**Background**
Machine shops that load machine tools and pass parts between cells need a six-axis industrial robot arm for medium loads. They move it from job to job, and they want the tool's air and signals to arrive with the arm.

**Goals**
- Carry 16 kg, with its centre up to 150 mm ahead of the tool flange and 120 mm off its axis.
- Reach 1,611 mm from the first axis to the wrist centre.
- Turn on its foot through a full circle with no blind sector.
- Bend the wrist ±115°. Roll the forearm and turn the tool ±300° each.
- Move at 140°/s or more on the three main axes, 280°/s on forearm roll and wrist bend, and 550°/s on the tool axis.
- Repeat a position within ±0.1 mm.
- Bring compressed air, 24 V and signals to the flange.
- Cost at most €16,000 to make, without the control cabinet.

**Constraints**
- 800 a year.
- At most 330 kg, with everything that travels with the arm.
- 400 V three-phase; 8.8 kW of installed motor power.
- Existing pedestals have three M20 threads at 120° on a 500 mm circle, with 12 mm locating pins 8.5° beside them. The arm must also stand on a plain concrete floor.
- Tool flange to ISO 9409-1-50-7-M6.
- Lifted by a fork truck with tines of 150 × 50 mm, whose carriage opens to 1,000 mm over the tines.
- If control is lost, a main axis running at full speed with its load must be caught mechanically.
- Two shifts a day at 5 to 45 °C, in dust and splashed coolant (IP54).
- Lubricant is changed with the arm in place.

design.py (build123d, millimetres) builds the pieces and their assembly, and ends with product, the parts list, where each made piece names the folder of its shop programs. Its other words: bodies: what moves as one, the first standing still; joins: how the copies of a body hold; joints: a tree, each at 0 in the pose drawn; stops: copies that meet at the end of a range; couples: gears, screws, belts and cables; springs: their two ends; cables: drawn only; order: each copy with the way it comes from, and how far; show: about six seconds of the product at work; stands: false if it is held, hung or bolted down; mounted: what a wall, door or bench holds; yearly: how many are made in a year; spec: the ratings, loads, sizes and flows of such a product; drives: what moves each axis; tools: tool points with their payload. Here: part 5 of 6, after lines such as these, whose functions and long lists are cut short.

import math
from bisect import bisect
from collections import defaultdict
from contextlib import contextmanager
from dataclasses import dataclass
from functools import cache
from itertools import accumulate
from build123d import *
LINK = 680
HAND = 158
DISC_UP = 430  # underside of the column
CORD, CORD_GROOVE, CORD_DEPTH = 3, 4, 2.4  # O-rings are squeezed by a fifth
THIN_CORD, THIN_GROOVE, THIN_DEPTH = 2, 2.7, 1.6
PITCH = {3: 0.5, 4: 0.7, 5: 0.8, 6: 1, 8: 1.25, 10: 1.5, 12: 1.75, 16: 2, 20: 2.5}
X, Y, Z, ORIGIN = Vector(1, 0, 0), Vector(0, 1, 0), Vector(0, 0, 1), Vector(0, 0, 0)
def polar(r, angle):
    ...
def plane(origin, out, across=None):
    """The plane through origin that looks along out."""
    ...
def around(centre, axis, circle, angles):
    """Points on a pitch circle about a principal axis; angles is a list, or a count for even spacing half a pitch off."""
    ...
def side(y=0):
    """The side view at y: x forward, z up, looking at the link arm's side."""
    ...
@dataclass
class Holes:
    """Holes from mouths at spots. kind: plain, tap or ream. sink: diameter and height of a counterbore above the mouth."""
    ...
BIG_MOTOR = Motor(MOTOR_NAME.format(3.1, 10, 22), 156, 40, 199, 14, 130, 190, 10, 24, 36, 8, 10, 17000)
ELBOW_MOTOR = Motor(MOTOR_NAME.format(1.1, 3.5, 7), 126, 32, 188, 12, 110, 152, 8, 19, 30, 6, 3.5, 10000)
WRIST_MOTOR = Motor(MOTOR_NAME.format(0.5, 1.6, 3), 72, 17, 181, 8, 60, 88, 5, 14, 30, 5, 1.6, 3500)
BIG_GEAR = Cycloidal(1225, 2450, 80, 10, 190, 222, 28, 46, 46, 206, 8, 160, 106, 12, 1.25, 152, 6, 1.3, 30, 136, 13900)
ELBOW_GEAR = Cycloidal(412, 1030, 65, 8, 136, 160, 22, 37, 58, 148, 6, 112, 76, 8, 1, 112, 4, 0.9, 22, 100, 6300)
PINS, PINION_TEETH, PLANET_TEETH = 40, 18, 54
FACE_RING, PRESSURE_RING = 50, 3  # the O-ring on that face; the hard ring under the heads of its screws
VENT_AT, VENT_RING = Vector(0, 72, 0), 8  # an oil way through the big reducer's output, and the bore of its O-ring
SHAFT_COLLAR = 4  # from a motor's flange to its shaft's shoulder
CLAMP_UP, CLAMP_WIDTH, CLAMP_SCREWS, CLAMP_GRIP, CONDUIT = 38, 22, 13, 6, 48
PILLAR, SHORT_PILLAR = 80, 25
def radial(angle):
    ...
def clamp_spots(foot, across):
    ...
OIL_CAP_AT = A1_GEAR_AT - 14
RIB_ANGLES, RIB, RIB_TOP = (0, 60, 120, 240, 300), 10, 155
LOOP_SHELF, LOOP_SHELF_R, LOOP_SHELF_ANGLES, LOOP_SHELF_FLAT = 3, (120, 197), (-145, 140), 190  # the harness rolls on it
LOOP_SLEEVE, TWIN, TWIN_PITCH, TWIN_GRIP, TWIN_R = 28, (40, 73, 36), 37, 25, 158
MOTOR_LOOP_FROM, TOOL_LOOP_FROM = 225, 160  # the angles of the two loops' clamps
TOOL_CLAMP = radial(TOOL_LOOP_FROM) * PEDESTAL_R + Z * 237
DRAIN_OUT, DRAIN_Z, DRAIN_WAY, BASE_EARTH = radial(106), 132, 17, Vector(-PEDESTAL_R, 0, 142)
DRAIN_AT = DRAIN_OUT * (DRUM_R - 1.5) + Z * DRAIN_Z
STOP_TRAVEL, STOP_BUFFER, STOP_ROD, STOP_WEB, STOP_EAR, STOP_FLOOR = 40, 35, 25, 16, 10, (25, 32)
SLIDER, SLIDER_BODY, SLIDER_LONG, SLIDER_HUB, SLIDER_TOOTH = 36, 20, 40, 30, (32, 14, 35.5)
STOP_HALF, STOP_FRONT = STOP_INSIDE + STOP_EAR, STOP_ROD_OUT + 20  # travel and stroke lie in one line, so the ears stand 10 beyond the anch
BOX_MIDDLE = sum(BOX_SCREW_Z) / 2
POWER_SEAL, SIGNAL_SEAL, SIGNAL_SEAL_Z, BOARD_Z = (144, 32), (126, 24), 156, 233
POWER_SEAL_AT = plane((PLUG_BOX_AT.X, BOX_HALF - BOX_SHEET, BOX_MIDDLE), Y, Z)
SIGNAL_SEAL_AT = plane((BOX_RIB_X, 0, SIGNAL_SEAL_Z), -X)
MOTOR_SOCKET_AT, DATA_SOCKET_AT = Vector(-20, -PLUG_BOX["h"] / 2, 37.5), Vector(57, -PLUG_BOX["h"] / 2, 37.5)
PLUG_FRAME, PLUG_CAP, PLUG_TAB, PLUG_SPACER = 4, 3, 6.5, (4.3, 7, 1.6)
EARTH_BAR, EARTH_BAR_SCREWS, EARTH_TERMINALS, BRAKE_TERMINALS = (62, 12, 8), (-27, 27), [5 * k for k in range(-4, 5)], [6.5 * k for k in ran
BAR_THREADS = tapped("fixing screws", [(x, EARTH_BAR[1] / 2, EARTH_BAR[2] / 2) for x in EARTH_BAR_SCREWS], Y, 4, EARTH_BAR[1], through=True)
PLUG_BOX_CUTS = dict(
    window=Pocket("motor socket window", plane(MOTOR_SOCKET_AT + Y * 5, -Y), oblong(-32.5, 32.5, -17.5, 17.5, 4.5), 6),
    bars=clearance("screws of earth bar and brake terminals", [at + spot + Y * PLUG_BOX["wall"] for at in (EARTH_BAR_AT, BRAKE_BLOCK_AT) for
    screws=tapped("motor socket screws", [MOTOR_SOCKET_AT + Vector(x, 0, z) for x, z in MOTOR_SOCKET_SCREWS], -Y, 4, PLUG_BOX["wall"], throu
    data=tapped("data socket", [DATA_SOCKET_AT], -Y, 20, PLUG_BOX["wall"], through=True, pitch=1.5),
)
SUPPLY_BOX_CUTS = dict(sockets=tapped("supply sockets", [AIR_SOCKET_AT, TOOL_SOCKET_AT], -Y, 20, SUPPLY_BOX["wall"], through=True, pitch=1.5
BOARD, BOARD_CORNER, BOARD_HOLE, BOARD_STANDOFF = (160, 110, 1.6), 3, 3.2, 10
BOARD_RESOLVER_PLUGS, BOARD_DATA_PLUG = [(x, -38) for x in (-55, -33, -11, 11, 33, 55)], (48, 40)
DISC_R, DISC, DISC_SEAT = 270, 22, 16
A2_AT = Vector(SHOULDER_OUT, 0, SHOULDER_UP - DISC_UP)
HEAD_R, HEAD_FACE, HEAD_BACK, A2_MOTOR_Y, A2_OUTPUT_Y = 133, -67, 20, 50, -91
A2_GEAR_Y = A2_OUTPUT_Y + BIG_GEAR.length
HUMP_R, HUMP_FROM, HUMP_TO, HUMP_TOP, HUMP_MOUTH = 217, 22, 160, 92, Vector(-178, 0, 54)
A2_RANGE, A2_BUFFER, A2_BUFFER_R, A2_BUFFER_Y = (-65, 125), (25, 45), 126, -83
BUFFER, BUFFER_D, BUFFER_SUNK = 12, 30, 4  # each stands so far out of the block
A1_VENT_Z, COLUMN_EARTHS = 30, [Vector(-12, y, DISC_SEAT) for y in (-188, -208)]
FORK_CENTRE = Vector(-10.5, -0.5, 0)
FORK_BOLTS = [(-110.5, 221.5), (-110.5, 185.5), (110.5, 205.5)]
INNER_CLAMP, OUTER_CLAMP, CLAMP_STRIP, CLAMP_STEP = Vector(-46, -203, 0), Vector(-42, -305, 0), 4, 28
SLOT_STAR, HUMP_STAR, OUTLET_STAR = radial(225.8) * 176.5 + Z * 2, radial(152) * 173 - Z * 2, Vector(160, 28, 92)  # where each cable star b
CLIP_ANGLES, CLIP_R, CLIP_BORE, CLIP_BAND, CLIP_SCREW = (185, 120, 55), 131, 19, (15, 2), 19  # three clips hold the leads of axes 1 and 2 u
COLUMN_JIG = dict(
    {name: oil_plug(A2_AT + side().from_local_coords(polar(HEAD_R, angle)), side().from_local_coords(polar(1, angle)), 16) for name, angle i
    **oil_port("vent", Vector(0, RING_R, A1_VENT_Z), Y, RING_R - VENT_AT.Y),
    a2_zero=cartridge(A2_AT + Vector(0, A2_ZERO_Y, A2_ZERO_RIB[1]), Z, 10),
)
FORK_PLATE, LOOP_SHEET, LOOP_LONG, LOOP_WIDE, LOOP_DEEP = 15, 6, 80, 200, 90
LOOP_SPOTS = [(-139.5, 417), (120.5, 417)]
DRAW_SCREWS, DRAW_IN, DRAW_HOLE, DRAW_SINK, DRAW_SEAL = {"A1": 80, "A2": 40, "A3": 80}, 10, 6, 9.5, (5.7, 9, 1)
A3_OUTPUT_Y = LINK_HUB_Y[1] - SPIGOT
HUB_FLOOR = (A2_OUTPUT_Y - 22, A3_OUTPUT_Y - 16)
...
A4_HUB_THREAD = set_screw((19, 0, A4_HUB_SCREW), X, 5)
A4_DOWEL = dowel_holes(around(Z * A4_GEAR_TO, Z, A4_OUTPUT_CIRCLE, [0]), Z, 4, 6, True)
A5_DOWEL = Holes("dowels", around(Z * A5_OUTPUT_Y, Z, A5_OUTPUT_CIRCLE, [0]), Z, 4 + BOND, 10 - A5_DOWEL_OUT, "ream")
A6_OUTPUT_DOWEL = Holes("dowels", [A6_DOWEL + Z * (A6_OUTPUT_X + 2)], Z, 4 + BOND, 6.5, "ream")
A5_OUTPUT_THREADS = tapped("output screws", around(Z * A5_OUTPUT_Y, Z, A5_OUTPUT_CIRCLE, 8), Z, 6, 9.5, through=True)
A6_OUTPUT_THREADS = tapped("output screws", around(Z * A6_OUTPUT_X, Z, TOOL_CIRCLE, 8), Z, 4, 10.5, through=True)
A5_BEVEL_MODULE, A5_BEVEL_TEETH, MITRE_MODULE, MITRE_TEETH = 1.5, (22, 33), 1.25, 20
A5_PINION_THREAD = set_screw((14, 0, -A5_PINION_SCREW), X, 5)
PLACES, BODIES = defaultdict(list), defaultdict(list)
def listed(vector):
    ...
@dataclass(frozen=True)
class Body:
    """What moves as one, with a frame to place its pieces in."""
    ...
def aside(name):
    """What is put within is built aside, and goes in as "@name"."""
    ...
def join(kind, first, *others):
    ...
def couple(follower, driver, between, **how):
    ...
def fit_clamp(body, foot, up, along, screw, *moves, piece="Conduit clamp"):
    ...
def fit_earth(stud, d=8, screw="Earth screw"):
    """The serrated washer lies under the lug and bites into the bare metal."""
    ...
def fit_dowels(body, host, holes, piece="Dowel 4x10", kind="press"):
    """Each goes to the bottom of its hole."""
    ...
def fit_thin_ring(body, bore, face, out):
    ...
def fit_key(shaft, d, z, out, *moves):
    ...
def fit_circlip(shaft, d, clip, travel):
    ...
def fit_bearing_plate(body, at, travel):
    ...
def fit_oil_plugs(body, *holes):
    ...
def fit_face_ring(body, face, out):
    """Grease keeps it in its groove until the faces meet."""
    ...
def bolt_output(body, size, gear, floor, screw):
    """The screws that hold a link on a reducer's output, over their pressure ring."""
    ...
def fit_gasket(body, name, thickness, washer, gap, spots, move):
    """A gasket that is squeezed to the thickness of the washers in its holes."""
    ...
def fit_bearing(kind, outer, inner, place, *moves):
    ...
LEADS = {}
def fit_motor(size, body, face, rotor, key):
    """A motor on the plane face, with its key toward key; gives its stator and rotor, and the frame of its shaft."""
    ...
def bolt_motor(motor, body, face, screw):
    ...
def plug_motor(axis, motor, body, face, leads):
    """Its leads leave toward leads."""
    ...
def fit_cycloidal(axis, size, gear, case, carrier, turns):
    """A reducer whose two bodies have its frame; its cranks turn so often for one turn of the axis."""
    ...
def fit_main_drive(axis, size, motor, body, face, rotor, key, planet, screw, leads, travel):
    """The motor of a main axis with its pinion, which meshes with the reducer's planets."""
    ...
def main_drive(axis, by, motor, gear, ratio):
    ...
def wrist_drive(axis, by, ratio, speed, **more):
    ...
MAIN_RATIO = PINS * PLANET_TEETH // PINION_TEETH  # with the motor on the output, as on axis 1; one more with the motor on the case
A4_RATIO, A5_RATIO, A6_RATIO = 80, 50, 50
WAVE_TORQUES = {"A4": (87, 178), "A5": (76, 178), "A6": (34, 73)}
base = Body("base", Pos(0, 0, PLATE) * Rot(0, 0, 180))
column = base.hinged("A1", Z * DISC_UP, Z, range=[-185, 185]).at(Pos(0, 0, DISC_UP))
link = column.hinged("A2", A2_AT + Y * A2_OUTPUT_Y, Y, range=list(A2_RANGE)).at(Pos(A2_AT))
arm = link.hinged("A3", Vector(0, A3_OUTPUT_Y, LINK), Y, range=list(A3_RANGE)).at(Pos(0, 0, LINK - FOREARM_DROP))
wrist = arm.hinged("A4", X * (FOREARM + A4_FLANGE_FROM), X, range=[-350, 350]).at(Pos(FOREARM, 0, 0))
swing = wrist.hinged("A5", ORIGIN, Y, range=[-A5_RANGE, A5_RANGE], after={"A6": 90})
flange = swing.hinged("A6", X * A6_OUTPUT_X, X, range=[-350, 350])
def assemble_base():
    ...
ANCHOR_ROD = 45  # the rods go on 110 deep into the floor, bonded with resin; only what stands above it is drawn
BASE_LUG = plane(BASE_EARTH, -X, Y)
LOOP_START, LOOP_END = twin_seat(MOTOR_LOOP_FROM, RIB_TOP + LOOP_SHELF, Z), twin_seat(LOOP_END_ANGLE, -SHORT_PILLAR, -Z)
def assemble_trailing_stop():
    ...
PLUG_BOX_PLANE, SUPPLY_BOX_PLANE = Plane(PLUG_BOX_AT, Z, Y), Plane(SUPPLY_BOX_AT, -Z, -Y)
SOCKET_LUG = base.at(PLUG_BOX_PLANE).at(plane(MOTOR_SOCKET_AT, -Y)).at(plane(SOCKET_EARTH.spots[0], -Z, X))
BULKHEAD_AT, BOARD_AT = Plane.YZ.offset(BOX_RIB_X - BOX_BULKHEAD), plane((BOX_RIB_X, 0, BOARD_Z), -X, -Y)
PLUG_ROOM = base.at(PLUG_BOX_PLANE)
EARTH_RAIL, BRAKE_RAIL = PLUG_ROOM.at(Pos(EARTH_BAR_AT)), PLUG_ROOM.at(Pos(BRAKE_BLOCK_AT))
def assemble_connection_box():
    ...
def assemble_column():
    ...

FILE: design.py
COLUMN_LUGS, ARM_LUG = [column.at(plane(spot, Z, X)) for spot in COLUMN_EARTHS], arm.at(plane(ARM_EARTH, Y, Z))
LINK_LUGS = [link.at(plane(spot, -Y, way)) for spot, way in zip(LINK_EARTHS, (X * 0.4 - Z, Z - X * 0.3))]
COLUMN_CLAMPS = (INNER_CLAMP + Z * (DISC_SEAT + CLAMP_STRIP), OUTER_CLAMP + Z * (DISC_SEAT + CLAMP_STRIP + CLAMP_STEP))


def assemble_forks():
    for way in (1, -1):
        fork = column.at(Plane(FORK_CENTRE + Z * DISC_SEAT, X * way, Z))
        with aside(f"fork pocket {way}"):
            join("weld", fork.mount("Fork plate"), *fork.put([fork.fit("Fork loop", Pos(*spot)) for spot in LOOP_SPOTS], -Z * 30))
        fork.put(f"@fork pocket {way}", Z * 2, Y * 200)
        fork.screws("Screw M12x30", on(FORK_PLATE, FORK_BOLTS), Z)


def assemble_link():
    gear = plane(Y * A2_GEAR_Y, -Y)
    carrier = link.at(gear)
    planet = fit_cycloidal("A2", "Big", BIG_GEAR, Body("A1", carrier.frame), carrier, PINS)
    rotor = Body(carrier.hinged("A2 rotor", ORIGIN, Z).name, column.frame)
    by = fit_main_drive("A2", "Big", BIG_MOTOR, column, Plane(A2_AT + Y * A2_MOTOR_Y, X, -Y), rotor, Z, planet, "Screw M10x30", -X, 120)
    main_drive("A2", by, BIG_MOTOR, BIG_GEAR, MAIN_RATIO + 1)
    with aside("link arm"):
        link.mount("Link arm")
        fit_face_ring(link, Y * A2_OUTPUT_Y, Y)
        fit_thin_ring(link, VENT_RING, Vector(0, A2_OUTPUT_Y, VENT_AT.Y), Y)
        fit_face_ring(link, Vector(0, A3_OUTPUT_Y, LINK), Y)
        for seat in A2_SEATS.values():
            link.screws("Shoulder buffer", [seat.origin], seat.z_dir, 20)
    link.put("@link arm", -Y * 80)
    bolt_output(link, "Big", BIG_GEAR, side(HUB_FLOOR[0]), "Screw M12x45")
    column.screws("Zeroing cartridge", COLUMN_JIG["a2_zero"].spots, Z, 30)
    for lug in LINK_LUGS:
        fit_earth(lug)
    link.mount("Cup spacer", plane(LINK_INNER_CLAMPS[0], -Y), -Y * 110)
    fit_clamp(link, LINK_INNER_CLAMPS[0] - Y * CLAMP_SPACER, -Y, Z, "Screw M6x25", Z * 2, X * -40, Z * 110)
    fit_clamp(link, LINK_INNER_CLAMPS[1], -Y, Z, "Screw M6x16", Z * 2, X * 40, Z * 110)
    fit_clamp(link, LINK_OUTER_CLAMPS[0], -Y, Z, "Screw M6x20")
    link.mount("Clamp spacer", plane(LINK_OUTER_CLAMPS[1], -Y), -Y * 20)
    fit_clamp(link, LINK_OUTER_CLAMPS[1] - Y * CLAMP_SPACER, -Y, Z, "Screw M6x30")


def assemble_arm():
    gear = plane(A3_AT + Y * A3_GEAR_Y, -Y)
    carrier = Body("A2", arm.frame).at(gear)
    with aside("arm"):
        casting = arm.mount("Arm")
        join("press", casting, arm.mount("Shaft seal 24x35", plane(A3_AT + Y * A3_SEAL_Y, -Y), -Y * 80))
        fit_oil_plugs(arm, *ARM_PLUGS)
        fit_earth(ARM_LUG)
        for holes in (ARM["wrist_dowel"], ARM["dowels"]):
            fit_dowels(arm, casting, holes)
        planet = fit_cycloidal("A3", "Elbow", ELBOW_GEAR, arm.at(gear), carrier, -PINS)
        rotor = Body(carrier.hinged("A3 rotor", ORIGIN, Z).name, arm.frame)
        by = fit_main_drive("A3", "Elbow", ELBOW_MOTOR, arm, Plane(A3_AT + Y * A3_MOTOR_Y, -X, -Y), rotor, Z, planet, "Screw M8x25", X, 140)
        block = arm.at(Plane(A3_AT, A3_STOP_OUT, A3_STOP_OUT.cross(Y)))
        block.mount("Stop block", Plane.XY, X * 30)
        block.screws("Screw M8x40", STOP_BLOCK["screws"].spots, X, 70)
        for way in (1, -1):
            block.screws("Buffer", STOP_BLOCK[f"buffer {way}"].spots, STOP_BLOCK[f"buffer {way}"].out, 20)
    arm.put("@arm", Y * 100)
    bolt_output(link, "Elbow", ELBOW_GEAR, plane((0, HUB_FLOOR[1], LINK), -Y), "Screw M8x35")
    link.screws("Zeroing cartridge", LINK_ARM["a3_zero"].spots, -Y, 100)
    main_drive("A3", by, ELBOW_MOTOR, ELBOW_GEAR, MAIN_RATIO + 1)
    return casting


a4_shaft = Body(arm.hinged("A4 shaft", X * BULKHEAD[0], X).name, wrist.frame)
a5_shaft = wrist.hinged("A5 shaft", X * A5_BEARINGS[1], -X)
a6_shaft = wrist.hinged("A6 shaft", X * A5_SHAFT_FRONT, -X)
a5_input = wrist.hinged("A5 input", Y * A5_GEAR_FROM, Y)
first_cross = wrist.hinged("A6 first cross shaft", Y * A6_BEARINGS[1], -Y)
second_cross = swing.hinged("A6 second cross shaft", Vector(BELT_CENTRES, A6_BEARINGS[1], 0), -Y)
a6_input = swing.hinged("A6 input", X * A6_GEAR_FROM, X)
FORWARD, LEFTWARD, BELTWARD = Plane(ORIGIN, Y, X), Plane(ORIGIN, -X, Y), Plane(ORIGIN, -X, -Y)


def fit_cross_shaft(name, housing, shaft, place):
    """A cross shaft with its two bearings and mitre gear. Each gear's flat carries the torque; retaining compound keeps it on its shaft."""
    outer, inner = housing.at(place), shaft.at(place)
    with aside(name):
        copy = inner.mount("Cross shaft")
        for z, way in ((-A6_BEARINGS[1] - 10, -Z), (-A6_BEARINGS[0] - 10, Z)):
            join("press", copy, fit_bearing("Bearing 6201", outer, inner, Pos(0, 0, z), way * 45)[1])
        gear = inner.mount("Mitre gear", Plane.XY, -Z * 25)
        join("glue", copy, gear)
    inner.put(f"@{name}", Z * 70)
    return gear


def fit_wrist_pulley(shaft, name):
    fit_key(shaft, A6_ROD, CROSS_KEY, X, X * 2.2, Z * 30)
    return shaft.mount(name, Pos(0, 0, PULLEY_SEAT), Z * 25)


def fit_pulley_disc(shaft, disc, z, screw):
    shaft.mount(disc, Pos(0, 0, z), Z * 10)
    shaft.screws(screw, [Z * (z + PULLEY_DISC)], Z)


def fit_wave_unit(axis, case, output, wave, bearings, pilot, ring_at, dowel):
    """A strain wave reducer with its input shaft's two bearings, its O-ring and the dowel in its output."""
    parts = [case.fit(f"{axis} circular spline"), output.fit(f"{axis} flexspline"), wave.fit(f"{axis} wave generator")]
    rings = [body.fit(f"{axis} input bearing {ring} ring", Pos(0, 0, z)) for seat, z in zip((case, output), bearings) for body, ring in ((seat, "outer"), (wave, "inner"))]
    case.put(parts + rings)
    join("press", parts[0], case.mount(f"O-ring {pilot - 2 * CORD}", Pos(0, 0, ring_at), -Z * 30))
    fit_dowels(output, parts[1], dowel, kind="glue")
    return parts


def assemble_swing_housing():
    """The swing housing with the reducer of axis 6, its cross shaft and the tool flange."""
    case, output, wave = swing.at(FORWARD), flange.at(FORWARD), a6_input.at(FORWARD)
    fit_dowels(swing, swing.mount("Swing housing"), SWING["dowels"])
    fit_oil_plugs(swing, SWING["level"], SWING_FILL["fill"])
    with aside("A6 reducer"):
        parts = fit_wave_unit("A6", case, output, wave, A6_INPUT_BEARINGS, A6_GEAR_PILOT, A6_RING_AT, A6_OUTPUT_DOWEL)
        wave.mount("Shim 10", Pos(0, 0, A6_INPUT_BACK), -Z * 25)
        gear = wave.mount("Mitre gear", Pos(0, 0, BELT_CENTRES), -Z * 25)
        join("glue", parts[2], gear)
    case.put("@A6 reducer", Z * 40)
    case.screws("Screw M4x16", around(Z * (A6_FLANGE_TO - SUNK), Z, A6_CASE_CIRCLE, 8), Z, 45)
    output.mount("Tool flange", Plane.XY, Z * 20)
    output.screws("Screw M4x16", TOOL_FLANGE_CUTS["screws"].spots, Z, 25)
    mate = fit_cross_shaft("second cross shaft", swing, second_cross, Pos(BELT_CENTRES, 0, 0) * BELTWARD.location)
    couple(a6_input, flange, [parts[2], parts[1]], ratio=-A6_RATIO, unit=True)
    couple(second_cross, a6_input, [mate, gear], ratio=-1)


A4_TUBE_AT, A5_TUBE_AT, A6_ROD_AT = (shaft.at(Plane(X * front, Y, -X)) for shaft, front in ((a4_shaft, A4_SHAFT_FRONT), (a5_shaft, A5_SHAFT_FRONT), (a6_shaft, A6_SHAFT_FRONT)))
REARWARD = Plane(ORIGIN, Y, -X)


def assemble_wrist():
    """The in-line wrist with its three shafts; gives them, and the bevel pinion of axis 5."""
    forward, four, five = wrist.at(FORWARD), A4_TUBE_AT, A5_TUBE_AT
    wrist.mount("Wrist body")
    for way in (1, -1):
        wrist.screws("Wrist buffer", WRIST_BODY[f"buffer {way}"].spots, WRIST_BODY[f"buffer {way}"].out, 15)
    fit_oil_plugs(wrist, WRIST_PORTS["fill"], WRIST_PORTS["level"], WRIST_PORTS["drain"])
    with aside("A5 shaft"):
        tube = five.mount("A5 shaft")
        guides = [five.mount("Rod guide", Pos(0, 0, z), Z * (A5_SHAFT_LONG - z + 5)) for z in ROD_GUIDES]
        join("press", tube, *guides, five.mount("Rod seal", Pos(0, 0, 1), -Z * 20), five.mount("Needle bearing", Pos(0, 0, A5_SHAFT_LONG - ROD_NEEDLES), Z * 20))
        fit_circlip(five, A5_TUBE[0], A5_CLIPS[0], -140)
        join("glue", tube, fit_bearing("Open bearing 6904", forward, a5_shaft.at(FORWARD), Pos(0, 0, A5_BEARINGS[0]), Z * 145)[1])
        a5_shaft.at(FORWARD).mount("Bearing spacer", Pos(0, 0, A5_BEARINGS[0] + BEARINGS[6904][2]), Z * 135)
        join("glue", tube, fit_bearing("Open bearing 6904", forward, a5_shaft.at(FORWARD), Pos(0, 0, A5_BEARINGS[1]), Z * 40)[1])
        fit_key(five, A5_TUBE[0], A5_KEYS[0], -X)
    wrist.put("@A5 shaft", -X * 145)
    with aside("A5 bevel pinion"):
        pinion_copy = a5_shaft.mount("A5 bevel pinion", REARWARD)
        rings = fit_bearing("Bearing 6800", a5_shaft.at(REARWARD), a6_shaft.at(REARWARD), Pos(0, 0, A6_FRONT_BEARING), Z * 30)
        join("press", pinion_copy, rings[0])
    wrist.put("@A5 bevel pinion", X * 19, Y * 80)
    a5_shaft.screws("Set screw M4x5", [(A5_PINION_SCREW, A5_TUBE[0] / 2 - FLAT + 5, 0)], Y)
    rod = A6_ROD_AT.mount("A6 shaft", Plane.XY, Z * (A6_SHAFT_LONG - 10))
    a6_shaft.at(REARWARD).mount("Shim 10", Pos(0, 0, MITRE_BACK), -Z * 20, X * 80)
    mitre = a6_shaft.mount("Mitre gear", REARWARD, X * 15, Y * 80)
    join("glue", rod, rings[1], mitre)
    couple(a6_shaft, first_cross, [mitre, fit_cross_shaft("first cross shaft", wrist, first_cross, BELTWARD)], ratio=-1)

    neck, wave = Body("A3", forward.frame), a4_shaft.at(FORWARD)
    wrist.mount(f"O-ring {FACE_RING}", plane(X * (A4_GEAR_TO + CORD_DEPTH / 2), -X), -X * 700)
    with aside("A4 reducer"):
        parts = neck.put([neck.fit("A4 circular spline"), forward.fit("A4 flexspline"), wave.fit("A4 wave generator"), forward.fit("A4 output seal", Pos(0, 0, A4_FLANGE_FROM))])
        join("press", parts[2], wave.mount("Shaft seal 20x30", Pos(0, 0, A4_INNER_SEAL_AT), Z * 30))
        fit_dowels(forward, parts[1], A4_DOWEL)
    neck.put("@A4 reducer", -Z * 700)
    forward.screws("Screw M4x35", around(Z * A4_FLANGE_FROM, Z, A4_OUTPUT_CIRCLE, 12), -Z)
    couple(a4_shaft, wrist, [parts[2], parts[1]], ratio=-A4_RATIO, unit=True)
    with aside("A4 shaft"):
        outer_tube = four.mount("A4 shaft")
        fit_key(four, A4_TUBE[0], A4_KEYS[0], -X)
    four.put("@A4 shaft", Z * 700)
    wave.screws("Set screw M4x5", [(A4_TUBE[0] / 2 - FLAT + 5, 0, A4_HUB_SCREW)], X)
    with aside("gear sleeve"):
        join("press", neck.mount("Gear sleeve"), neck.mount("Shaft seal 110x125", Pos(0, 0, A4_SEAL_AT), Z * 30))
    neck.put("@gear sleeve", -Z * 700)
    neck.screws("Zeroing cartridge", GEAR_SLEEVE_CUTS["zero"].spots, Y, 25)
    with aside("gear housing"):
        housing = neck.mount("Gear housing")
        join("press", housing, neck.mount("Shaft seal 40x52", Pos(0, 0, A4_HUB_SEAL_AT), Z * 30))
        fit_thin_ring(neck, A4_CASE_RING, Z * A4_GEAR_FROM, Z)
        fit_dowels(neck, housing, GEAR_HOUSING_CUTS["sleeve_dowel"])
        fit_oil_plugs(neck, GEAR_HOUSING_PORTS["fill"], GEAR_HOUSING_PORTS["level"])
    neck.put("@gear housing", -Z * 650)
    neck.screws("Screw M4x30", GEAR_HOUSING_CUTS["gear"].spots, -Z, 70)
    fit_bearing("Bearing 6906", neck, wave, Pos(0, 0, A4_FRONT_BEARING), -Z * 600)
    fit_bearing_plate(neck, plane(Z * A4_FRONT_BEARING, -Z), 600)
    fit_circlip(four, A4_TUBE[0], A4_CLIPS[0], 80)
    return outer_tube, tube, rod, pinion_copy


def assemble_a5_reducer(pinion_copy):
    """It goes on after the screws that hold the wrist, which come in beside its seat."""
    leftward, wave = wrist.at(LEFTWARD), a5_input.at(LEFTWARD)
    with aside("A5 reducer"):
        parts = fit_wave_unit("A5", leftward, swing.at(LEFTWARD), wave, A5_INPUT_BEARINGS, A5_GEAR_PILOT, A5_RING_AT, A5_DOWEL)
        wave.mount("Shim 12", Pos(0, 0, A5_WHEEL_BACK), -Z * 20)
        wheel = wave.mount("A5 bevel wheel", Plane.XY, -Z * 20)
        join("glue", parts[2], wheel)
    wrist.put("@A5 reducer", Y * 50)
    leftward.screws("Screw M4x20", around(Z * (A5_FLANGE_TO - SUNK), Z, A5_CASE_CIRCLE, 12), Z, 30)
    couple(a5_input, swing, [parts[2], parts[1]], ratio=-A5_RATIO, unit=True)
    couple(a5_shaft, a5_input, [pinion_copy, wheel], ratio=-A5_BEVEL_TEETH[1] / A5_BEVEL_TEETH[0])

def assemble_hand():
    """The swing housing on the wrist body, and the belt that passes axis 5."""
    with aside("swing housing"):
        assemble_swing_housing()
    swing.put("@swing housing", Y * 3, X * 160)
    swing.screws("Screw M6x25", SWING["a5_gear"].spots, Y, 45)
    swing.screws("Long zeroing cartridge", SWING["zero"].spots, Y, 45)
    case = swing.at(Plane(Y * SWING_SIDE, X, -Y))
    with aside("belt case"):
        copy = case.mount("Belt case")
        join("press", copy, case.mount("Shaft seal 12x22", plane(BELT_CASE["seal"].floor, -Z), -Z * 30))
        join("press", copy, fit_bearing("Bearing 6809", case, Body("A4", case.frame), Plane.XY, -Z * 30)[0])
        fit_thin_ring(case, CASE_RING, X * BELT_CENTRES, -Z)
    case.put("@belt case", Z * 40)
    case.screws("Button screw M5x12", BELT_CASE["screws"].spots, Z, 30)
    pivot = wrist.at(BELTWARD)
    with aside("retainer"):
        join("press", pivot.mount("Retainer"), pivot.mount("Shaft seal 12x22", plane(Z * (6 - A6_BEARINGS[0]), -Z), -Z * 15),
             pivot.mount(f"O-ring {RETAINER_RING}x{THIN_CORD}", Pos(0, 0, RETAINER_RING_AT), -Z * 15))
    pivot.put("@retainer", Z * 35)
    pivot.screws("Button screw M3x8", RETAINER_CUTS[0].spots, Z, 20)
    shafts = first_cross.at(BELTWARD), second_cross.at(Pos(BELT_CENTRES, 0, 0) * BELTWARD.location)
    pulleys = [fit_wrist_pulley(shaft, name) for shaft, name in zip(shafts, ("Big pulley", "Small pulley"))]
    belt = swing.mount("A6 belt", Plane(Y * (WRIST_BELT_Y - BELT_PLAY), X, -Y), -Y * 25)
    couple(first_cross, second_cross, pulleys, belt=belt)
    for shaft, disc in zip(shafts, ("Big pulley disc", "Small pulley disc")):
        fit_pulley_disc(shaft, disc, PULLEY_SEAT + BIG_PULLEY.length, "Button screw M4x8")
    idler = case.at(Pos(IDLER_AT + Z * CASE_FLOOR))
    roller = idler.hinged("A6 idler", ORIGIN, Z)
    with aside("idler"):
        stud = idler.mount("Idler stud")
        tyre, hub = fit_bearing("Bearing 6201", roller, idler, Pos(0, 0, IDLER_LIFT), -Z * 25)
        join("press", stud, hub)
        idler.mount("Idler spacer", Plane.XY, -Z * 15)
    idler.put("@idler", Z * 30)
    idler.screws("Button screw M5x25", IDLER_STUD_CUTS["screw"].spots, Z)
    couple(roller, second_cross, [tyre, pulleys[1]], belt=belt, crossed=True)
    fit_gasket(case.at(Pos(0, 0, CASE_DEPTH)), "Cover gasket", COVER_GASKET, "Washer M4", COVER_WASHER[2], RIM_SPOTS, Z * 20)
    cover = case.at(Pos(0, 0, CASE_DEPTH + COVER_WASHER[2]))
    cover.mount("Belt cover", Plane.XY, Z * 20)
    cover.screws("Screw M4x16", BELT_COVER["screws"].spots, Z, 30)


BELT_PLAY, WRIST_LEADS = (PULLEY_FACE - BELT_WIDTH) / 2, Vector(1, 0, 1)


def assemble_wrist_drives(casting, outer_tube, tube, rod):
    four, five, six = (Body(shaft.name, arm.frame) for shaft in (a4_shaft, a5_shaft, a6_shaft))
    rings = fit_bearing("Bearing 6906", arm, four, plane(X * BULKHEAD[0], X), -X * 110)
    join("press", casting, rings[0])
    join("glue", outer_tube, rings[1])
    fit_bearing_plate(arm, plane(X * BULKHEAD[0], -X), 110)
    driven, belts = {}, {}
    for axis, shaft, d, at, key, x, clip in (("A4", A4_TUBE_AT, A4_TUBE[0], A4_PULLEY_AT, A4_KEYS[1], A4_BELT_X, A4_CLIPS[1]), ("A5", A5_TUBE_AT, A5_TUBE[0], A5_PULLEY_AT, A5_KEYS[1], A5_BELT_X, A5_CLIPS[1])):
        if clip[1] < 0:
            fit_circlip(shaft, d, clip, 70)
        fit_key(shaft, d, key, -X, -X * 2.2, Z * 80)
        driven[axis] = shaft.mount(f"{axis} pulley", Plane(Z * at, -X, Z), Z * 90)
        if clip[1] > 0:
            fit_circlip(shaft, d, clip, 70)
        # The belt is laid on its shaft's pulley before the housing goes on; a hook through its window holds it open for the motor's pulley
        belts[axis] = arm.mount(f"{axis} belt", Plane((x + BELT_PLAY, 0, WRIST_MOTORS[axis].Z), -Z * WRIST_MOTORS[axis].Z, X), -X * 70)
    housing = arm.mount("Motor housing", Plane.XY, -X * 80)
    arm.screws("Screw M6x35", MOTOR_HOUSING["heads"].spots, -X, 95)
    join("glue", tube, fit_bearing("Bearing 6904", arm, five, plane(X * A5_REAR_BEARING, -X), -X * 80)[1])
    fit_circlip(A5_TUBE_AT, A5_TUBE[0], A5_CLIPS[2], 70)
    for axis, shaft, size, screw in (("A4", four, A4_MOTOR_PULLEY, "Button screw M5x35"), ("A5", five, A5_MOTOR_PULLEY, "Button screw M5x12")):
        face, outward = Plane(WRIST_MOTORS[axis], -Z, X), Z * math.copysign(1, WRIST_MOTORS[axis].Z)
        rotor, plate = arm.hinged(f"{axis} rotor", face.origin, X), arm.at(Plane(face.origin, outward, X))
        with aside(f"{axis} motor"):
            by, spindle = fit_motor("Wrist", arm, face, rotor, Y)
            plate.mount("Motor plate", Plane.XY, Z * 40)
            bolt_motor(WRIST_MOTOR, arm, face, "Screw M5x14")
            copy = spindle.mount(f"{axis} motor pulley", Pos(0, 0, SHAFT_COLLAR), Z * 35)
            fit_pulley_disc(spindle, "Motor pulley disc", SHAFT_COLLAR + size.length, screw)
        arm.put(f"@{axis} motor", outward * -SLIDE_IN, -X * 80)
        arm.screws("Hexagon screw M4x16", MOTOR_HOUSING[f"tension {outward.Z:.0f}"].spots, outward)
        plate.screws("Washer M5", on(0, PLATE_SCREWS), -Z, 10)
        plate.screws("Screw M5x16", on(-1, PLATE_SCREWS), -Z)
        plug_motor(axis, WRIST_MOTOR, arm, face, WRIST_LEADS)
        couple(rotor, shaft, [copy, driven[axis]], belt=belts[axis])
        if axis == "A4":
            wrist_drive(axis, by, A4_RATIO * A4_PULLEY_TEETH / MOTOR_PULLEY_TEETH, 330)
        else:
            wrist_drive(axis, by, A5_RATIO * A5_BEVEL_TEETH[1] / A5_BEVEL_TEETH[0] * A5_PULLEY_TEETH / MOTOR_PULLEY_TEETH, 330, **{"with": "A4"})
    face = Plane(WRIST_MOTORS["A6"], -Z, X)
    with aside("A6 motor"):
        by, _ = fit_motor("Wrist", arm, face, six, Z)
        coupling = six.mount("Coupling", plane(X * COUPLING_AT, X, Z), X * 30)
    arm.put("@A6 motor", -X * 60)
    bolt_motor(WRIST_MOTOR, arm, face, "Screw M5x16")
    plug_motor("A6", WRIST_MOTOR, arm, face, WRIST_LEADS)
    join("clamp", coupling, rod, by[1])
    join("press", housing, arm.mount("Blanking plug", plane(MOTOR_HOUSING["access"].spots[0] - Y, -Y), Y * 15))
    for host, window in ((casting, A4_WINDOW), (housing, A5_WINDOW)):
        join("press", host, arm.mount("Window plug", plane(window - Y * 0.5, -Y), Y * 15))
    wrist_drive("A6", by, A6_RATIO * SMALL_PULLEY.teeth / BIG_PULLEY.teeth, 615, **{"with": "A4"})  # its motor turns with axis 5 too, whose belt it passes


def assemble_hose_store():
    with aside("hose store"):
        carrier = arm.mount("Carrier plate")
        arm.mount("Hose guide", Plane.XY, -Z * 30)
        arm.mount("Cross bar", Plane.XY, -Z * 30)
        arm.screws("Button screw M6x20", on(BAR_Z, BAR_SCREWS), -Z)
        with aside("side bracket"):
            join("weld", arm.mount("Side bracket"), arm.mount("Plug bracket", Plane.XY, Y * 20))
        arm.put("@side bracket", -Z * 40)
        arm.screws("Button screw M6x16", on(GUIDE_Z - SIDE_SHEET, SIDE_SCREWS), -Z)
        for foot in BAR_CLAMPS:
            fit_clamp(arm, foot, -Z, Y, "Screw M6x12")
        arm.mount("Clamp spacer", plane(OUTLET_CLAMP - Z * CLAMP_SPACER, Z, Y), Z * 20)
        arm.mount("Hose tray", Plane.XY, Z * 90)
        seat = fit_clamp(arm, OUTLET_CLAMP, Z, X, "Screw M6x25", piece="Spring holder")
        arm.screws("Pillar", on(TRAY_Z + TRAY, STORE_PILLARS + MOUTH_PILLARS), Z, 20)
        join("press", carrier, arm.mount("Grommet", Pos(*STORE_INLET, ARM_PAD_TOP), Z * 30))
        fit_clamp(arm, STORE_CLAMP, Z, X, "Screw M6x16")
        arm.screws("Nut M6", on(TRAY_Z, clamp_spots(STORE_CLAMP, Y)), -Z, 15)
    arm.put("@hose store", Z * 150)
    arm.screws("Button screw M8x25", on(TRAY_Z + TRAY, PAD_SPOTS), Z)
    with aside("return spring"):  # both are threaded onto the flange hose
        spring = arm.mount("Return spring", SPRING_AT)
        join("press", spring, arm.at(SPRING_AT).mount("Hose collar", SPRING_END, X * 20))
    arm.put("@return spring", -X * (COLLAR_GRIP + 1), Z * 100)
    join("press", seat, spring)
    arm.mount("Store cover", Plane.XY, Z * 100)
    arm.mount("Mouth frame", Plane.XY, Z * 100)
    arm.screws("Button screw M6x12", on(ROOF_Z + STORE_COVER, STORE_PILLARS + MOUTH_PILLARS), Z)
    ring = flange.at(HOLDER_AT)
    holder, cap = ring.mount("Hose holder", Plane.XY, Y * 40), ring.mount("Holder cap", Rot(0, 0, 180), -Y * 40)
    ring.screws("Screw M4x25", HOSE_HOLDER["ring"].spots, Y)
    join("clamp", "Tool flange-1", holder, cap)
    fit_clamp(flange, *FLANGE_CLAMP, "Screw M6x12")


SPRING_AT = plane(OUTLET_CLAMP + Vector(-CLAMP_WIDTH / 2, 0, CLAMP_UP), -X)
HOLDER_AT = Plane(X * HAND, -Y, -X)
FLANGE_CLAMP = (HOLDER_AT.from_local_coords(SHELF_AT.origin), Z.rotate(Axis.Y, SHELF_LEAN), X.rotate(Axis.Y, SHELF_LEAN))

ANCHORED = assemble_base()
assemble_trailing_stop()
assemble_connection_box()
assemble_column()
assemble_forks()
assemble_link()
ARM_COPY = assemble_arm()
with aside("wrist"):
    *SHAFT_COPIES, PINION_COPY = assemble_wrist()
wrist.put("@wrist", X * 580)
Body("A3", wrist.frame).at(FORWARD).screws("Screw M6x100", SLEEVE_SCREWS, Z)
assemble_a5_reducer(PINION_COPY)
assemble_hand()
assemble_wrist_drives(ARM_COPY, *SHAFT_COPIES)
assemble_hose_store()


# ================================================================ conduits and leads
def through_clamp(body, foot, up, along, side):
    """The two ends of a clamp, each with the direction that a lead's place in the bundle is measured from."""
    return [(body, foot + up * CLAMP_UP + along * way * CLAMP_WIDTH / 2, along, side) for way in (-1, 1)]


def run(stations, place=(0, 0)):
    """A conduit through its stations, or a lead at its place in the conduit."""
    points = []
    for body, point, way, side in stations:
        way = Vector(way).normalized()
        side = (side - way * side.dot(way)).normalized()
        points.append(body.via(Vector(point) + side * place[0] + way.cross(side) * place[1], way))
    return points


MOTOR_CONDUIT = [
    *through_clamp(column, COLUMN_CLAMPS[0], Z, X, Y), (column, (100, -203, 78), (1, 0, 0.3), Y), (link, (-45, -207, -105), (1, 0, 1.2), Y),
    *through_clamp(link, LINK_INNER_CLAMPS[0] - Y * CLAMP_SPACER, -Y, Z, Y), *through_clamp(link, LINK_INNER_CLAMPS[1], -Y, Z, Y),
    (link, (-4, -200, LINK + 30), (0.1, -0.05, 1), Y), (arm, (92, -184, 150), (1, 0.55, 0), Y), (arm, (162, -90, 110), (0.2, 1, -0.25), -X),
    *through_clamp(arm, BAR_CLAMPS[0], -Z, Y, -X)]
SUPPLY_CONDUIT = [
    (column, HUMP_MOUTH + Y * 16, -Y, X), (column, HUMP_MOUTH - Y * 12, -Y, X), (column, (HUMP_MOUTH.X, -165, 84), -Y, X),
    *through_clamp(column, COLUMN_CLAMPS[1], Z, X, Y), (column, (130, -308, 100), (1, 0, 0.35), Y), (link, (-12, -315, -10), (0.3, 0, 1), Y),
    *through_clamp(link, LINK_OUTER_CLAMPS[0], -Y, Z, Y), *through_clamp(link, LINK_OUTER_CLAMPS[1] - Y * CLAMP_SPACER, -Y, Z, Y),
    (link, (28, -333, LINK - 30), (0.45, 0, 1), Y), (arm, (178, -258, 108), (0.66, 0.75, 0.12), -X),
    *through_clamp(arm, BAR_CLAMPS[1], -Z, Y, -X)]
HOSE_Z = OUTLET_CLAMP.Z + CLAMP_UP
# The flange hose is locked in the store's and the flange's clamps and slides through the outlet's guide, 450 at most, against the return spring.
# Wound round the wrist at the end of axis 4 or 6 it needs 345 to 430; as with any hose outside a wrist, the program keeps the two together within one turn.
FLANGE_HOSE = [
    *through_clamp(arm, STORE_CLAMP, Z, -X, -Y), (arm, (HOSE_BEND_X, STORE_CLAMP.Y, HOSE_Z), -X, -Y), (arm, (HOSE_BEND_X - HOSE_BEND, STORE_CLAMP.Y - HOSE_BEND, HOSE_Z), -Y, X),
    (arm, (HOSE_BEND_X, OUTLET_CLAMP.Y, HOSE_Z), X, Y), *through_clamp(arm, OUTLET_CLAMP, Z, X, Y), *through_clamp(flange, *FLANGE_CLAMP, Y)]
MOTOR_LANES, TOOL_LANE, TOOL_SLEEVE, TOOL_LOOP_HIGH = (135, 164.5), 190, 21, 308
LOOP_LOW, LOOP_HIGH = RIB_TOP + LOOP_SHELF + LOOP_SLEEVE / 2, DISC_UP - SHORT_PILLAR - TWIN[2] / 2
LOOP_MOTORS = ((5, 0, 1), (2, 3, 4))  # whose leads lie in the inner and the outer conduit; the column's earth lead runs in the middle of the outer
LOOP_OF = {k: n for n, motors in enumerate(LOOP_MOTORS) for k in motors}
LOOP_PLACES = {(kind, k): polar(r, 120 * j + turn) for motors in LOOP_MOTORS for j, k in enumerate(motors) for kind, r, turn in (("Power", 6.6, 0), ("Resolver", 8.2, 60))}


def lane(body, r, angle, z, sense):
    """A station on a level circle about axis 1, at the height z over the base's underside."""
    return body, radial(angle) * r + Z * (z - DISC_UP * (body is column)), radial(angle + 90 * sense), radial(angle)


def through_star(start, along, side):
    return [(column, start + along * reach, along, side) for reach in (0, CLAMP_WIDTH)]


def rolling_loop(r, low, high, angles):
    """Out along the shelf through angles, and up and back in a U, which rolls on by half of each turn of axis 1."""
    sense, radius = math.copysign(1, angles[-1] - angles[0]), (high - low) / 2
    stations = [lane(base, r, angle, low, sense) for angle in angles]
    for on_way, up in (polar(1, turn) for turn in (45, 90, 135, 180)):
        angle = angles[-1] + sense * math.degrees(radius * up / r)
        stations.append((base, radial(angle) * r + Z * (low + radius * (1 - on_way)), radial(angle + 90 * sense) * on_way + Z * up, radial(angle)))
    return stations


def through_twin(body, seat, n):
    """The two ends of a twin clamp's inner or outer bore."""
    return [(body, seat.from_local_coords((way * TWIN[0] / 2, (0.5 - n) * TWIN_PITCH, TWIN[2] / 2)), seat.x_dir, -seat.y_dir) for way in (-1, 1)]


def motor_loop(n):
    r, between = MOTOR_LANES[n], (143, 175)[n]
    return [*through_twin(base, LOOP_START, n), lane(base, between, 265, LOOP_LOW + 2, 1), *rolling_loop(r, LOOP_LOW, LOOP_HIGH, (320, 366)),
            lane(column, between, 300, LOOP_HIGH, -1), *through_twin(column, LOOP_END, n)]


def before_loop(n):
    return lane(base, MOTOR_LANES[n] + 6, 192, LOOP_LOW + 4, 1)


# Each loop runs in a corrugated conduit, which lies on the shelf and carries its own upper leg.
# The motor loops' U has a radius of 107; with their curve round the pedestal, no bend is under three diameters.
MOTOR_LOOPS = [motor_loop(n) for n in range(2)]
TOOL_START = through_clamp(base, TOOL_CLAMP, radial(TOOL_LOOP_FROM), radial(TOOL_LOOP_FROM - 90), radial(TOOL_LOOP_FROM))
TOOL_LOOP = [*rolling_loop(TOOL_LANE, RIB_TOP + LOOP_SHELF + TOOL_SLEEVE / 2, TOOL_LOOP_HIGH, (115, 70, 27)), *(lane(column, TOOL_LANE, angle, TOOL_LOOP_HIGH, 1) for angle in (75, 120))]


def through_seal(at, hole, way):
    """Through a hole of a lead seal, along its own z or against it."""
    seal = base.at(at)
    return [seal.via((hole[0], 0, z), Z * way) for z in (-2, SEAL_LONG)[::way]]


def board_plug(spot, way):
    return base.at(BOARD_AT).via((*spot, BOARD_STANDOFF + BOARD[2] + 6), Z * way)


def sheath_end(k, way):
    """Behind the motor socket's insert, where a motor lead's cores part; way is in the plug box's frame."""
    return PLUG_ROOM.via((POWER_HOLES[k][0], -7.5, 28), way)


def from_base(kind, k):
    """From the motor socket or the resolver board through its seal to the window in the drum."""
    if kind == "Power":
        z = BOX_MIDDLE + POWER_HOLES[k][0]
        return [sheath_end(k, (0, 0.6, -1)), *through_seal(POWER_SEAL_AT, POWER_HOLES[k], -1), base.via((-193, 80, z), (0.1, -1, 0)),
                *run([before_loop(LOOP_OF[k])], LOOP_PLACES[kind, k])]
    plug = BOARD_RESOLVER_PLUGS[k]
    return [board_plug(plug, 1), base.via((-260, (SIGNAL_HOLES[k][0] - plug[0]) / 2, 176), (0, (SIGNAL_HOLES[k][0] + plug[0]) / 60, -1)), *through_seal(SIGNAL_SEAL_AT, SIGNAL_HOLES[k], -1)]


def through_column(kind, k):
    """Axes 1 and 2: on round under the disc, up through the column's hollow, and out beside the head."""
    a, place = 7 if kind == "Power" else -7, LEAD_PLACES[kind, k]
    under = [lane(column, CLIP_R, angle, DISC_UP - CLIP_BORE / 2 - CLIP_BAND[1], -1) for angle in (210, *CLIP_ANGLES, 25)]
    way = run([*under, (column, (152, -26, 42), Z, X)], tuple(place.normalized() * (CLIP_BORE - LEAD_D[kind, k]) / 2)) + run(through_star(OUTLET_STAR, Y, X), tuple(place))
    if k == 0:
        return [*way, column.via((150 + a, 105 + a, 175 - a), (-0.3, 0.4, 1))]
    return [*way, column.via((162, 120 + a, 190), (0, 0.4, 1)), column.via((168, 205 - 2 * a, 300), (0.1, 0.35, 1))]


def through_link(kind, k):
    """Axes 3 to 6: up through the slot in the disc, through the motor conduit, and back under the carrier plate."""
    a, b, _ = LEAD_PLACES[kind, k].normalized() * -13
    way = run(through_star(SLOT_STAR, Z, SLOT_STAR), tuple(LEAD_PLACES[kind, k])) + run(MOTOR_CONDUIT, (a, b))
    way += [arm.via((130, 42 + a / 2, 105 + b), -X), arm.via((72, 58 + a / 2, 122 + b), (-1, 0.5, 0))]
    if k == 2:
        return [*way, arm.via((70, 120 + a, 70), (0, 0.3, -1)), arm.via((80, 192 if kind == "Power" else 218, -8), (0, 0.35, -1))]
    return [*way, arm.via((20, 72 + a, 124 + b), -X), arm.via((-130, 82 + a / 2, 124 + b), -X)]


def motor_lead(kind, k):
    way = from_base(kind, k) + run(MOTOR_LOOPS[LOOP_OF[k]], LOOP_PLACES[kind, k]) + (through_column if k < 2 else through_link)(kind, k) + LEADS[f"A{k + 1}", kind]
    return {"d": LEAD_D[kind, k], "finish": "orange rubber" if kind == "Power" else "green rubber", "through": way}


def tool_lead(name, socket, a):
    """From the supply box through the hump, both conduits and the store to the flange."""
    box, inlet, hole = base.at(SUPPLY_BOX_PLANE), Vector(*STORE_INLET, 0) - Y * a * 0.85, SIGNAL_HOLES[name]
    z = SUPPLY_BOX_PLANE.from_local_coords(socket).Z
    way = [box.via(socket + Y * 9, Y), base.via((-255, -132, z), Y), base.via((-266, hole[0] - 42, 168), (0, 1, -0.5)), *through_seal(SIGNAL_SEAL_AT, hole, -1), base.via((-186, hole[0], 195), (0.1, 0, 1)),
           *run(TOOL_START, (a, 0)), *run(TOOL_LOOP, (a * 0.6, 0)), *run(through_star(HUMP_STAR, Z, HUMP_STAR), (a, 0)),
           *run(SUPPLY_CONDUIT, (-a, 0)), arm.via((200, 45 - a, 105), -X), arm.via(inlet + Vector(40, 0, 105), -X),
           arm.via(inlet + Z * ARM_PAD_TOP, Z), arm.via(inlet + Z * (TRAY_Z + TRAY), Z), arm.via((125, 165 - a, 205), (0.3, 1, 0)), *run(FLANGE_HOSE, (-a, 0))]
    return {"d": hole[1], "finish": "black rubber", "through": way}


def at_lug(lug, way, d=8):
    """The end of a lead in its lug; way is 1 where it begins."""
    return lug.via((LUG_LONG - 4, 0, LOCK_WASHERS[d][2] + LUG_BARREL / 2 + 0.2), X * way)


def in_terminal(rail, x, way):
    """From a terminal's mouth to its middle, or back."""
    return [rail.via((x, y, EARTH_BAR[2] / 2), Y * way) for y in (-EARTH_BAR[1] / 2, 0)[::way]]


def from_bar(name, k):
    x = EARTH_TERMINALS[k]
    return [*in_terminal(EARTH_RAIL, x, -1), EARTH_RAIL.via((x - 4, -22, -14), (-0.35, 0, -1)), *through_seal(POWER_SEAL_AT, POWER_HOLES[name], -1)]


def to_terminal(start, rail, x, way):
    """A core from behind the insert, along the box toward way and into its terminal."""
    return [start, rail.via((x - way * 14, -20, EARTH_BAR[2] / 2), X * way), *in_terminal(rail, x, 1)]


# Protective earth: socket, motor leads, base and column each have a terminal on the bar; straps go on to the link arm and the arm
EARTH_CORES = [to_terminal(sheath_end(k, (0.3, 1, 0.3)), EARTH_RAIL, EARTH_TERMINALS[k + 2], 1) for k in range(6)]
BRAKE_FEED = PLUG_ROOM.via(MOTOR_SOCKET_AT + Vector(-20, 12, 8), (-0.5, 1, 0))
BRAKE_CORES = [to_terminal(start, BRAKE_RAIL, x, -1) for x, start in zip(BRAKE_TERMINALS, [BRAKE_FEED, *(sheath_end(k, (-0.5, 0.7, 0.5)) for k in range(6))])]
EARTH_LEADS = [
    to_terminal(at_lug(SOCKET_LUG, 1, 4), EARTH_RAIL, EARTH_TERMINALS[8], 1),
    [*from_bar("base", 0), base.via((-197, 78, 215), (0, -0.6, -1)), base.via((-165, 62, 148), (1, -0.1, -0.4)), at_lug(base.at(BASE_LUG), -1)],
    [*from_bar("column", 1), base.via((-200, 70, 240), (0.1, -1, -0.5)), *run([before_loop(1), *MOTOR_LOOPS[1], *through_star(SLOT_STAR, Z, SLOT_STAR)]),
     column.via((-95, -150, 48), (1, -0.6, 0)), column.via((-40, -160, 30), X), column.via((22, -160, 24), X), column.via((36, -174, 22), -Y), at_lug(COLUMN_LUGS[0], -1)],
    [at_lug(COLUMN_LUGS[1], 1), column.via((108, -203, 50), (1, 0, 0.3)), link.via((-22, -200, -124), (1, 0, 1.2)), link.via((40, -185, -5), (0.1, 0.5, 1)), at_lug(LINK_LUGS[0], -1)],
    [at_lug(LINK_LUGS[1], 1), link.via((-33, -195, LINK + 28), (0.1, -0.4, 1)), arm.via((88, -178, 178), (1, 0.55, 0)), arm.via((134, -90, 114), (0.1, 1, -0.25)), arm.via((124, 10, 100), (-0.2, 1, 0)),
     arm.via((90, 58, 85), (-0.4, 0.4, -1)), at_lug(ARM_LUG, -1)]]
DRAIN_HOSE = [base.via(Z * (OIL_CAP_AT - NIPPLE), -Z), base.via(DRAIN_OUT * 85 + Z * DRAIN_Z, DRAIN_OUT), base.via(DRAIN_AT - DRAIN_OUT * 9, DRAIN_OUT)]
DATA_LEAD = [PLUG_ROOM.via(DATA_SOCKET_AT + Y * 9, Y), base.via((-190, 157, 277), -Y), *through_seal(POWER_SEAL_AT, POWER_HOLES["data"], -1), base.via((-200, 70, 272), (0, -1, -0.3)),
             base.via((-194, -43, 185), (0, -0.2, -1)), *through_seal(SIGNAL_SEAL_AT, SIGNAL_HOLES["data"], 1), base.via((-258, -46, 190), Z), base.via((-260, -48, 248), Z), board_plug(BOARD_DATA_PLUG, -1)]


# ================================================================ the parts list
A356, AL, AL_SHEET, NBR = "aluminium A356", "aluminium 6061-T6", "aluminium 5052-H32", "rubber NBR"
S235, DC01, C45, FREE_CUTTING, GEAR_STEEL, ALLOY_STEEL = "mild steel S235", "steel DC01", "steel C45", "free-cutting steel 11SMnPb30", "case-hardening steel 16MnCr5", "alloy steel 42CrMo4"

S355, WEAR_STEEL = "structural steel S355", "wear steel 450 HB"
GROUND_SHAFT = "hardened shaft steel"  # sold ground to h6, solid or hollow
ORANGE, BLACK, DARK, GREY, LIGHT, TEAL = (f"{colour} paint" for colour in ("#ff930f", "#141412", "#575852", "#9c9c95", "#e1e1d6", "#0c4f4f"))
MADE = {
    (A356, GREY): ["Base"],
    (S235, GREY): ["Anchor plate"],
    (AL, "aluminium"): ["Oil cap", "A4 motor pulley", "A5 motor pulley", "A4 pulley", "A5 pulley", "Retainer", "Big pulley", "Small pulley"],
    ("aluminium 7075-T6", "aluminium"): ["Stop bracket"],
    (ALLOY_STEEL, "blackened steel"): ["Stop slider"],
    (AL_SHEET, "aluminium"): ["Loop shelf"],
    (DC01, BLACK): ["Connection box", "Box bulkhead", "Plug box cap", "Supply box cap"],
    (S235, BLACK): ["Plug box", "Plug box frame", "Supply box"],
    (AL_SHEET, LIGHT): ["Box lid", "Hose guide", "Cup spacer"],
    (NBR, "black rubber"): ["Lid gasket", "Plug box gasket", "Cover gasket"],
    ("FR4", "green plastic"): ["Resolver board"],
    (A356, ORANGE): ["Column", "Link arm", "Arm", "Motor housing", "Wrist body", "Swing housing", "Belt cover"],
    (C45, LIGHT): ["Stop finger"],
    (S355, LIGHT): ["Fork plate", "Clamp strip", "Side bracket", "Plug bracket"],
    (S235, LIGHT): ["Fork loop"],
    (DC01, LIGHT): ["Slot cover"],
    (GEAR_STEEL, "steel"): ["A1 pinion", "A2 pinion", "A3 pinion"],
    (WEAR_STEEL, "blackened steel"): ["Big pressure ring", "Elbow pressure ring"],
    (AL_SHEET, BLACK): ["Clamp spacer", "Mouth frame"],
    (AL, ORANGE): ["Stop block", "Gear housing", "Belt case"],
    (S235, "zinc steel"): ["Motor plate"],
    (DC01, "zinc steel"): ["Motor pulley disc", "Big pulley disc", "Small pulley disc", "Bearing plate"],
    (AL, BLACK): ["Gear sleeve"],
    (GROUND_SHAFT, "steel"): ["A4 shaft", "A5 shaft", "A6 shaft"],
    (C45, "steel"): ["Cross shaft"],
    (FREE_CUTTING, "steel"): ["Bearing spacer", "Idler stud"],
    (ALLOY_STEEL, TEAL): ["Tool flange"],
    (AL, LIGHT): ["Hose holder", "Holder cap"],
    (AL_SHEET, GREY): ["Carrier plate", "Cross bar"],
    (AL_SHEET, DARK): ["Hose tray", "Store cover"],
}
PIECES = {name: {"folder": name.lower().replace(" ", "_"), "material": material, "finish": finish} for (material, finish), names in MADE.items() for name in names}
PIECES["Cup spacer"]["folder"] = PIECES["Clamp spacer"]["folder"]


def thread(male, d, start, end, pitch=0):
    return {"male": male, "d": d, "pitch": pitch or PITCH[d], "from": listed(Vector(start)), "to": listed(Vector(end))}


def threads_of(*features):
    return [thread(False, t["d"], t["from"], t["to"], t["pitch"]) for feature in features if isinstance(feature, Holes) for t in feature.threads()]


PIECES["Plug box"]["threads"], PIECES["Supply box"]["threads"] = threads_of(*PLUG_BOX_CUTS.values()), threads_of(*SUPPLY_BOX_CUTS.values())


def buy(name, bought, finish=None, material=None, grams=None, threads=None):
    words = dict(bought=bought, finish=finish, material=material, grams=grams, threads=threads)
    PIECES[name] = {word: value for word, value in words.items() if value}


SCREW_STANDARDS = {"Screw": "ISO4762", "Button screw": "ISO7380", "Set screw": "ISO4026", "Hexagon screw": "ISO4017"}
# Friction carries the torque of the three main reducers: their screws are class 12.9, tightened to 15.6 (M6), 37 (M8) and 129 N m (M12)
REDUCER_SCREWS = ("Screw M6x30", "Screw M8x35", "Screw M12x35", "Screw M12x45")
for name in PLACES:
    kind, _, size = name.rpartition(" ")
    if kind in SCREW_STANDARDS:
        buy(name, f"{SCREW_STANDARDS[kind]} {size}" + " 12.9" * (name in REDUCER_SCREWS))
    elif kind == "Washer":
        buy(name, f"ISO7089 {size}")
    elif kind == "Nut":
        buy(name, f"ISO4032 {size}")
    elif kind == "O-ring":
        buy(name, f"ORING {size}" if "x" in size else f"ORING {size}x{CORD}")
    elif kind == "Dowel":
        buy(name, f"ISO2338 {size}")
for name, bought in {"Anchor rod": f"ROD M12x{ANCHOR_ROD}", "Holding bolt": "ISO4017 M20x55", "Standoff": f"STANDOFF M3x{BOARD_STANDOFF}", "Earth screw": "ISO7380 M8x12", "Clinch nut": "CLINCH M6"}.items():
    buy(name, bought)
for ring in ("inner", "outer"):
    for number in (6201, 6800):
        buy(f"Bearing {number} {ring} ring", f"BEARING {number}")
    for number, grams in ((6809, 20), (6904, 19), (6906, 22)):
        buy(f"Bearing {number} {ring} ring", "ball bearing {}-2RS {} x {} x {}".format(number, *BEARINGS[number]), "steel", "steel", grams)
    buy(f"Open bearing 6904 {ring} ring", "open ball bearing 6904 {} x {} x {}".format(*BEARINGS[6904]), "steel", "steel", 18)
for size, motor, finish in (("Big", BIG_MOTOR, DARK), ("Elbow", ELBOW_MOTOR, DARK), ("Wrist", WRIST_MOTOR, DARK)):
    sockets = [thread(True, d, spot + Y * 2, spot + Y * SOCKET_OUT, 1) for spot, d in motor_sockets(motor)]
    centre = [thread(False, 5, Z * motor.shaft_length, Z * (motor.shaft_length - 12))]
    for part, look, material, share, threads in (("case", finish, "aluminium", 0.22, sockets), ("stator", "copper", "steel", 0.42, None), ("rotor", "steel", "steel", 0.24, centre),
                                                 ("brake", "blackened steel", "steel", 0.1, None), ("resolver", "brass", "steel", 150 / motor.grams, None)):
        buy(f"{size} motor {part}", motor.name, look, material, round(share * motor.grams), threads)
for size, gear in (("Big", BIG_GEAR), ("Elbow", ELBOW_GEAR)):
    for part, look, share, threads in (("reducer case", ORANGE, 0.33, None), ("reducer carrier", "steel", 0.34, threads_of(carrier_threads(gear))), ("main bearing", "chrome", 0.02, None),
                                       ("crankshaft", "steel", 0.035, None), ("cycloid disc", "steel", 0.092, None)):
        buy(f"{size} {part}", f"two-stage cycloidal reducer {gear.rated} N m {MAIN_RATIO + 1}:1, with its output seal", look, "steel", round(share * gear.grams), threads)
for axis, kind, ratio, parts in (("A4", "hollow ", A4_RATIO, ((800, A4_CASE_THREADS), (1100, None), (390, A4_HUB_THREAD))), ("A5", "", A5_RATIO, ((1350, None), (1350, A5_OUTPUT_THREADS), (350, None))),
                                 ("A6", "", A6_RATIO, ((700, None), (400, A6_OUTPUT_THREADS), (100, None)))):
    unit = f"{kind}strain wave reducer {WAVE_TORQUES[axis][0]} N m {ratio}:1" + (" with its output seal" if kind else " with input shaft in open bearings, and its output seal")
    for part, (grams, holes) in zip(("circular spline", "flexspline", "wave generator"), parts):
        buy(f"{axis} {part}", unit, ORANGE if axis != "A4" and part != "wave generator" else "steel", "steel", grams, threads_of(holes))
    for ring, grams in () if kind else (("inner", 3.5), ("outer", 9)):
        buy(f"{axis} input bearing {ring} ring", unit, "steel", "steel", grams)
buy("A4 output seal", PIECES["A4 flexspline"]["bought"], "black rubber", NBR, 5)
buy("Mitre gear", "hardened mitre gear m1.25 z20, D-bore 10", "steel", "steel", 20)
buy("A5 bevel pinion", "hardened bevel pinion m1.5 z22, bore 20 with keyway", "steel", "steel", 55, threads_of(A5_PINION_THREAD))
buy("A5 bevel wheel", "hardened bevel wheel m1.5 z33, D-bore 12", "steel", "steel", 100)
for axis, length in (("A4", 325), ("A5", 315), ("A6", 310)):
    buy(f"{axis} belt", f"toothed belt HTD {length}-5M-9", "black rubber", "rubber", 11)
buy("Coupling", "metal bellows coupling with clamp hubs 14 and 10, 32 x 32, 10 N m", "aluminium", "aluminium", 55)
buy("Key", "parallel key DIN 6885 A 3 x 3 x 10", "steel", "steel", 0.7)
for size, grams in (("38x52", 14), ("24x35", 7), ("110x125", 45), ("12x22", 3), ("20x30", 5), ("40x52", 12)):
    buy(f"Shaft seal {size}", f"radial shaft seal DIN 3760 {size} NBR", "black rubber", NBR, grams)
buy("Rod seal", f"sealing ring G {A6_ROD} x {ROD_SEAT} x {ROD_SEAL} NBR", "black rubber", NBR, 0.5)
buy("Bonded seal", "bonded seal washer M5, {} x {} x {}, steel with an NBR lip".format(*DRAW_SEAL), "zinc steel", "steel", 0.3)
buy("Rod guide", f"oiled bronze guide bush {A6_ROD} in a rubber sleeve {A5_TUBE[1]} x {ROD_GUIDE}", "black rubber", NBR, 5)
buy("Needle bearing", f"sealed drawn cup needle bearing HK1014-2RS {A6_ROD} x {ROD_SEAT} x {ROD_NEEDLES}", "steel", "steel", 5)
for d, (_, _, thickness) in CIRCLIPS.items():
    buy(f"Circlip {d}", f"retaining clip, circlip DIN 471 {d} x {thickness}", "blackened steel", "spring steel", d / 10)
    PIECES[f"Circlip {d}"]["flexible"] = True
for d in (10, 12):
    buy(f"Shim {d}", f"shim ring {d} x {d + 3} x {SHIM}, picked to set the gears' mesh", "steel", "steel", 0.2)
buy("Locating sleeve", "locating sleeve 12 x 16 x 15", "steel", "steel", 10)
buy("Grommet", "cable bush 24 x 28 x 13", "black rubber", "rubber", 3)
buy("Stop rod", f"hardened and ground shaft {STOP_ROD} f7 x {2 * STOP_HALF:g}", "steel", "steel", 730)
buy("Stop buffer", f"single-use crash buffer {SLIDER_HUB} x {SLIDER - 1} x {STOP_BUFFER}, 1050 J, 42 kN over 25 mm", "aluminium", "aluminium", 24)
buy("Idler spacer", "spacer sleeve 12.2 x 16 x 5", "brass", "brass", 3.5)
buy("Cable star", f"slit cable star {CONDUIT} for thirteen leads", "black rubber", "rubber", 38)
for name, size, grams in (("Power lead seal", POWER_SEAL, 50), ("Signal lead seal", SIGNAL_SEAL, 34)):
    buy(name, "slit cable entry seal {} x {} for nine leads, IP65".format(*size), "black rubber", "rubber", grams)
buy("Earth bar", f"earth bar with {len(EARTH_TERMINALS)} screw terminals, 6 mm2", "brass", "brass", 38, threads_of(BAR_THREADS))
buy("Brake terminals", f"two-pole push-in terminal block with {len(BRAKE_TERMINALS)} ways and threaded inserts, 500 V 17 A", "grey plastic", "PA6", 14, threads_of(BAR_THREADS))
buy("Gasket spacer", "spacer washer {} x {} x {}".format(*PLUG_SPACER), "zinc steel", "steel", 0.3)
buy("Window plug", "oblong blanking plug {} x {}".format(*BELT_WINDOW), "black rubber", "rubber", 3)
buy("Blanking plug", "blanking plug 12", "black rubber", "rubber", 1)
for d in LOCK_WASHERS:
    buy(f"Cable lug M{d}", f"tinned ring cable lug M{d}, 6 mm2", "nickel", "copper", 3)
    buy(f"Lock washer M{d}", f"serrated lock washer DIN 6798 A M{d}", "zinc steel", "steel", {4: 0.14, 8: 0.8}[d])
buy("Return spring", "compression spring {} x {} x {}, 0.067 N/mm".format(*RETURN_SPRING), "steel", "spring steel", 209)
buy("Hose collar", f"split spring collar for corrugated conduit {CONDUIT} outside", "black plastic", "PA6", 28)
buy("Oil plug", "taper screw plug DIN 906 M10x1", "zinc steel", "steel", 3, [thread(True, 10, ORIGIN, -Z * 8, 1)])
buy("Hose nipple", "straight fitting M10x1 with sealing ring, for tube 8", "nickel", "brass", 16, [thread(True, 10, ORIGIN, -Z * 9, 1)])
buy("Lock nut", "lock nut M20x1.5", "nickel", "brass", 5, [thread(False, 20, ORIGIN, Z * 3, 1.5)])
buy("Buffer", f"single-use crash buffer {BUFFER_D} x {BUFFER_SUNK + BUFFER}, M8, 300 J, 27.5 kN over 11 mm", ORANGE, "aluminium", 20, [thread(True, 8, ORIGIN, -Z * 12)])
buy("Shoulder buffer", "single-use crash buffer {} x {}, M8, 1500 J, 47 kN over 32 mm".format(*A2_BUFFER), ORANGE, "aluminium", 35, [thread(True, 8, ORIGIN, -Z * 10)])
buy("Wrist buffer", "stepped polyurethane stop buffer 38 x 8, M6", "#ff930f plastic", "rubber", 12, [thread(True, 6, ORIGIN, -Z * 7)])
for name, bought, grams in (("Zeroing cartridge", "gauge cartridge M8 with cap", 10), ("Long zeroing cartridge", "gauge cartridge M8 with cap and long feeler", 11)):
    buy(name, bought, "brass", "brass", grams, [thread(True, 8, ORIGIN, -Z * 10)])
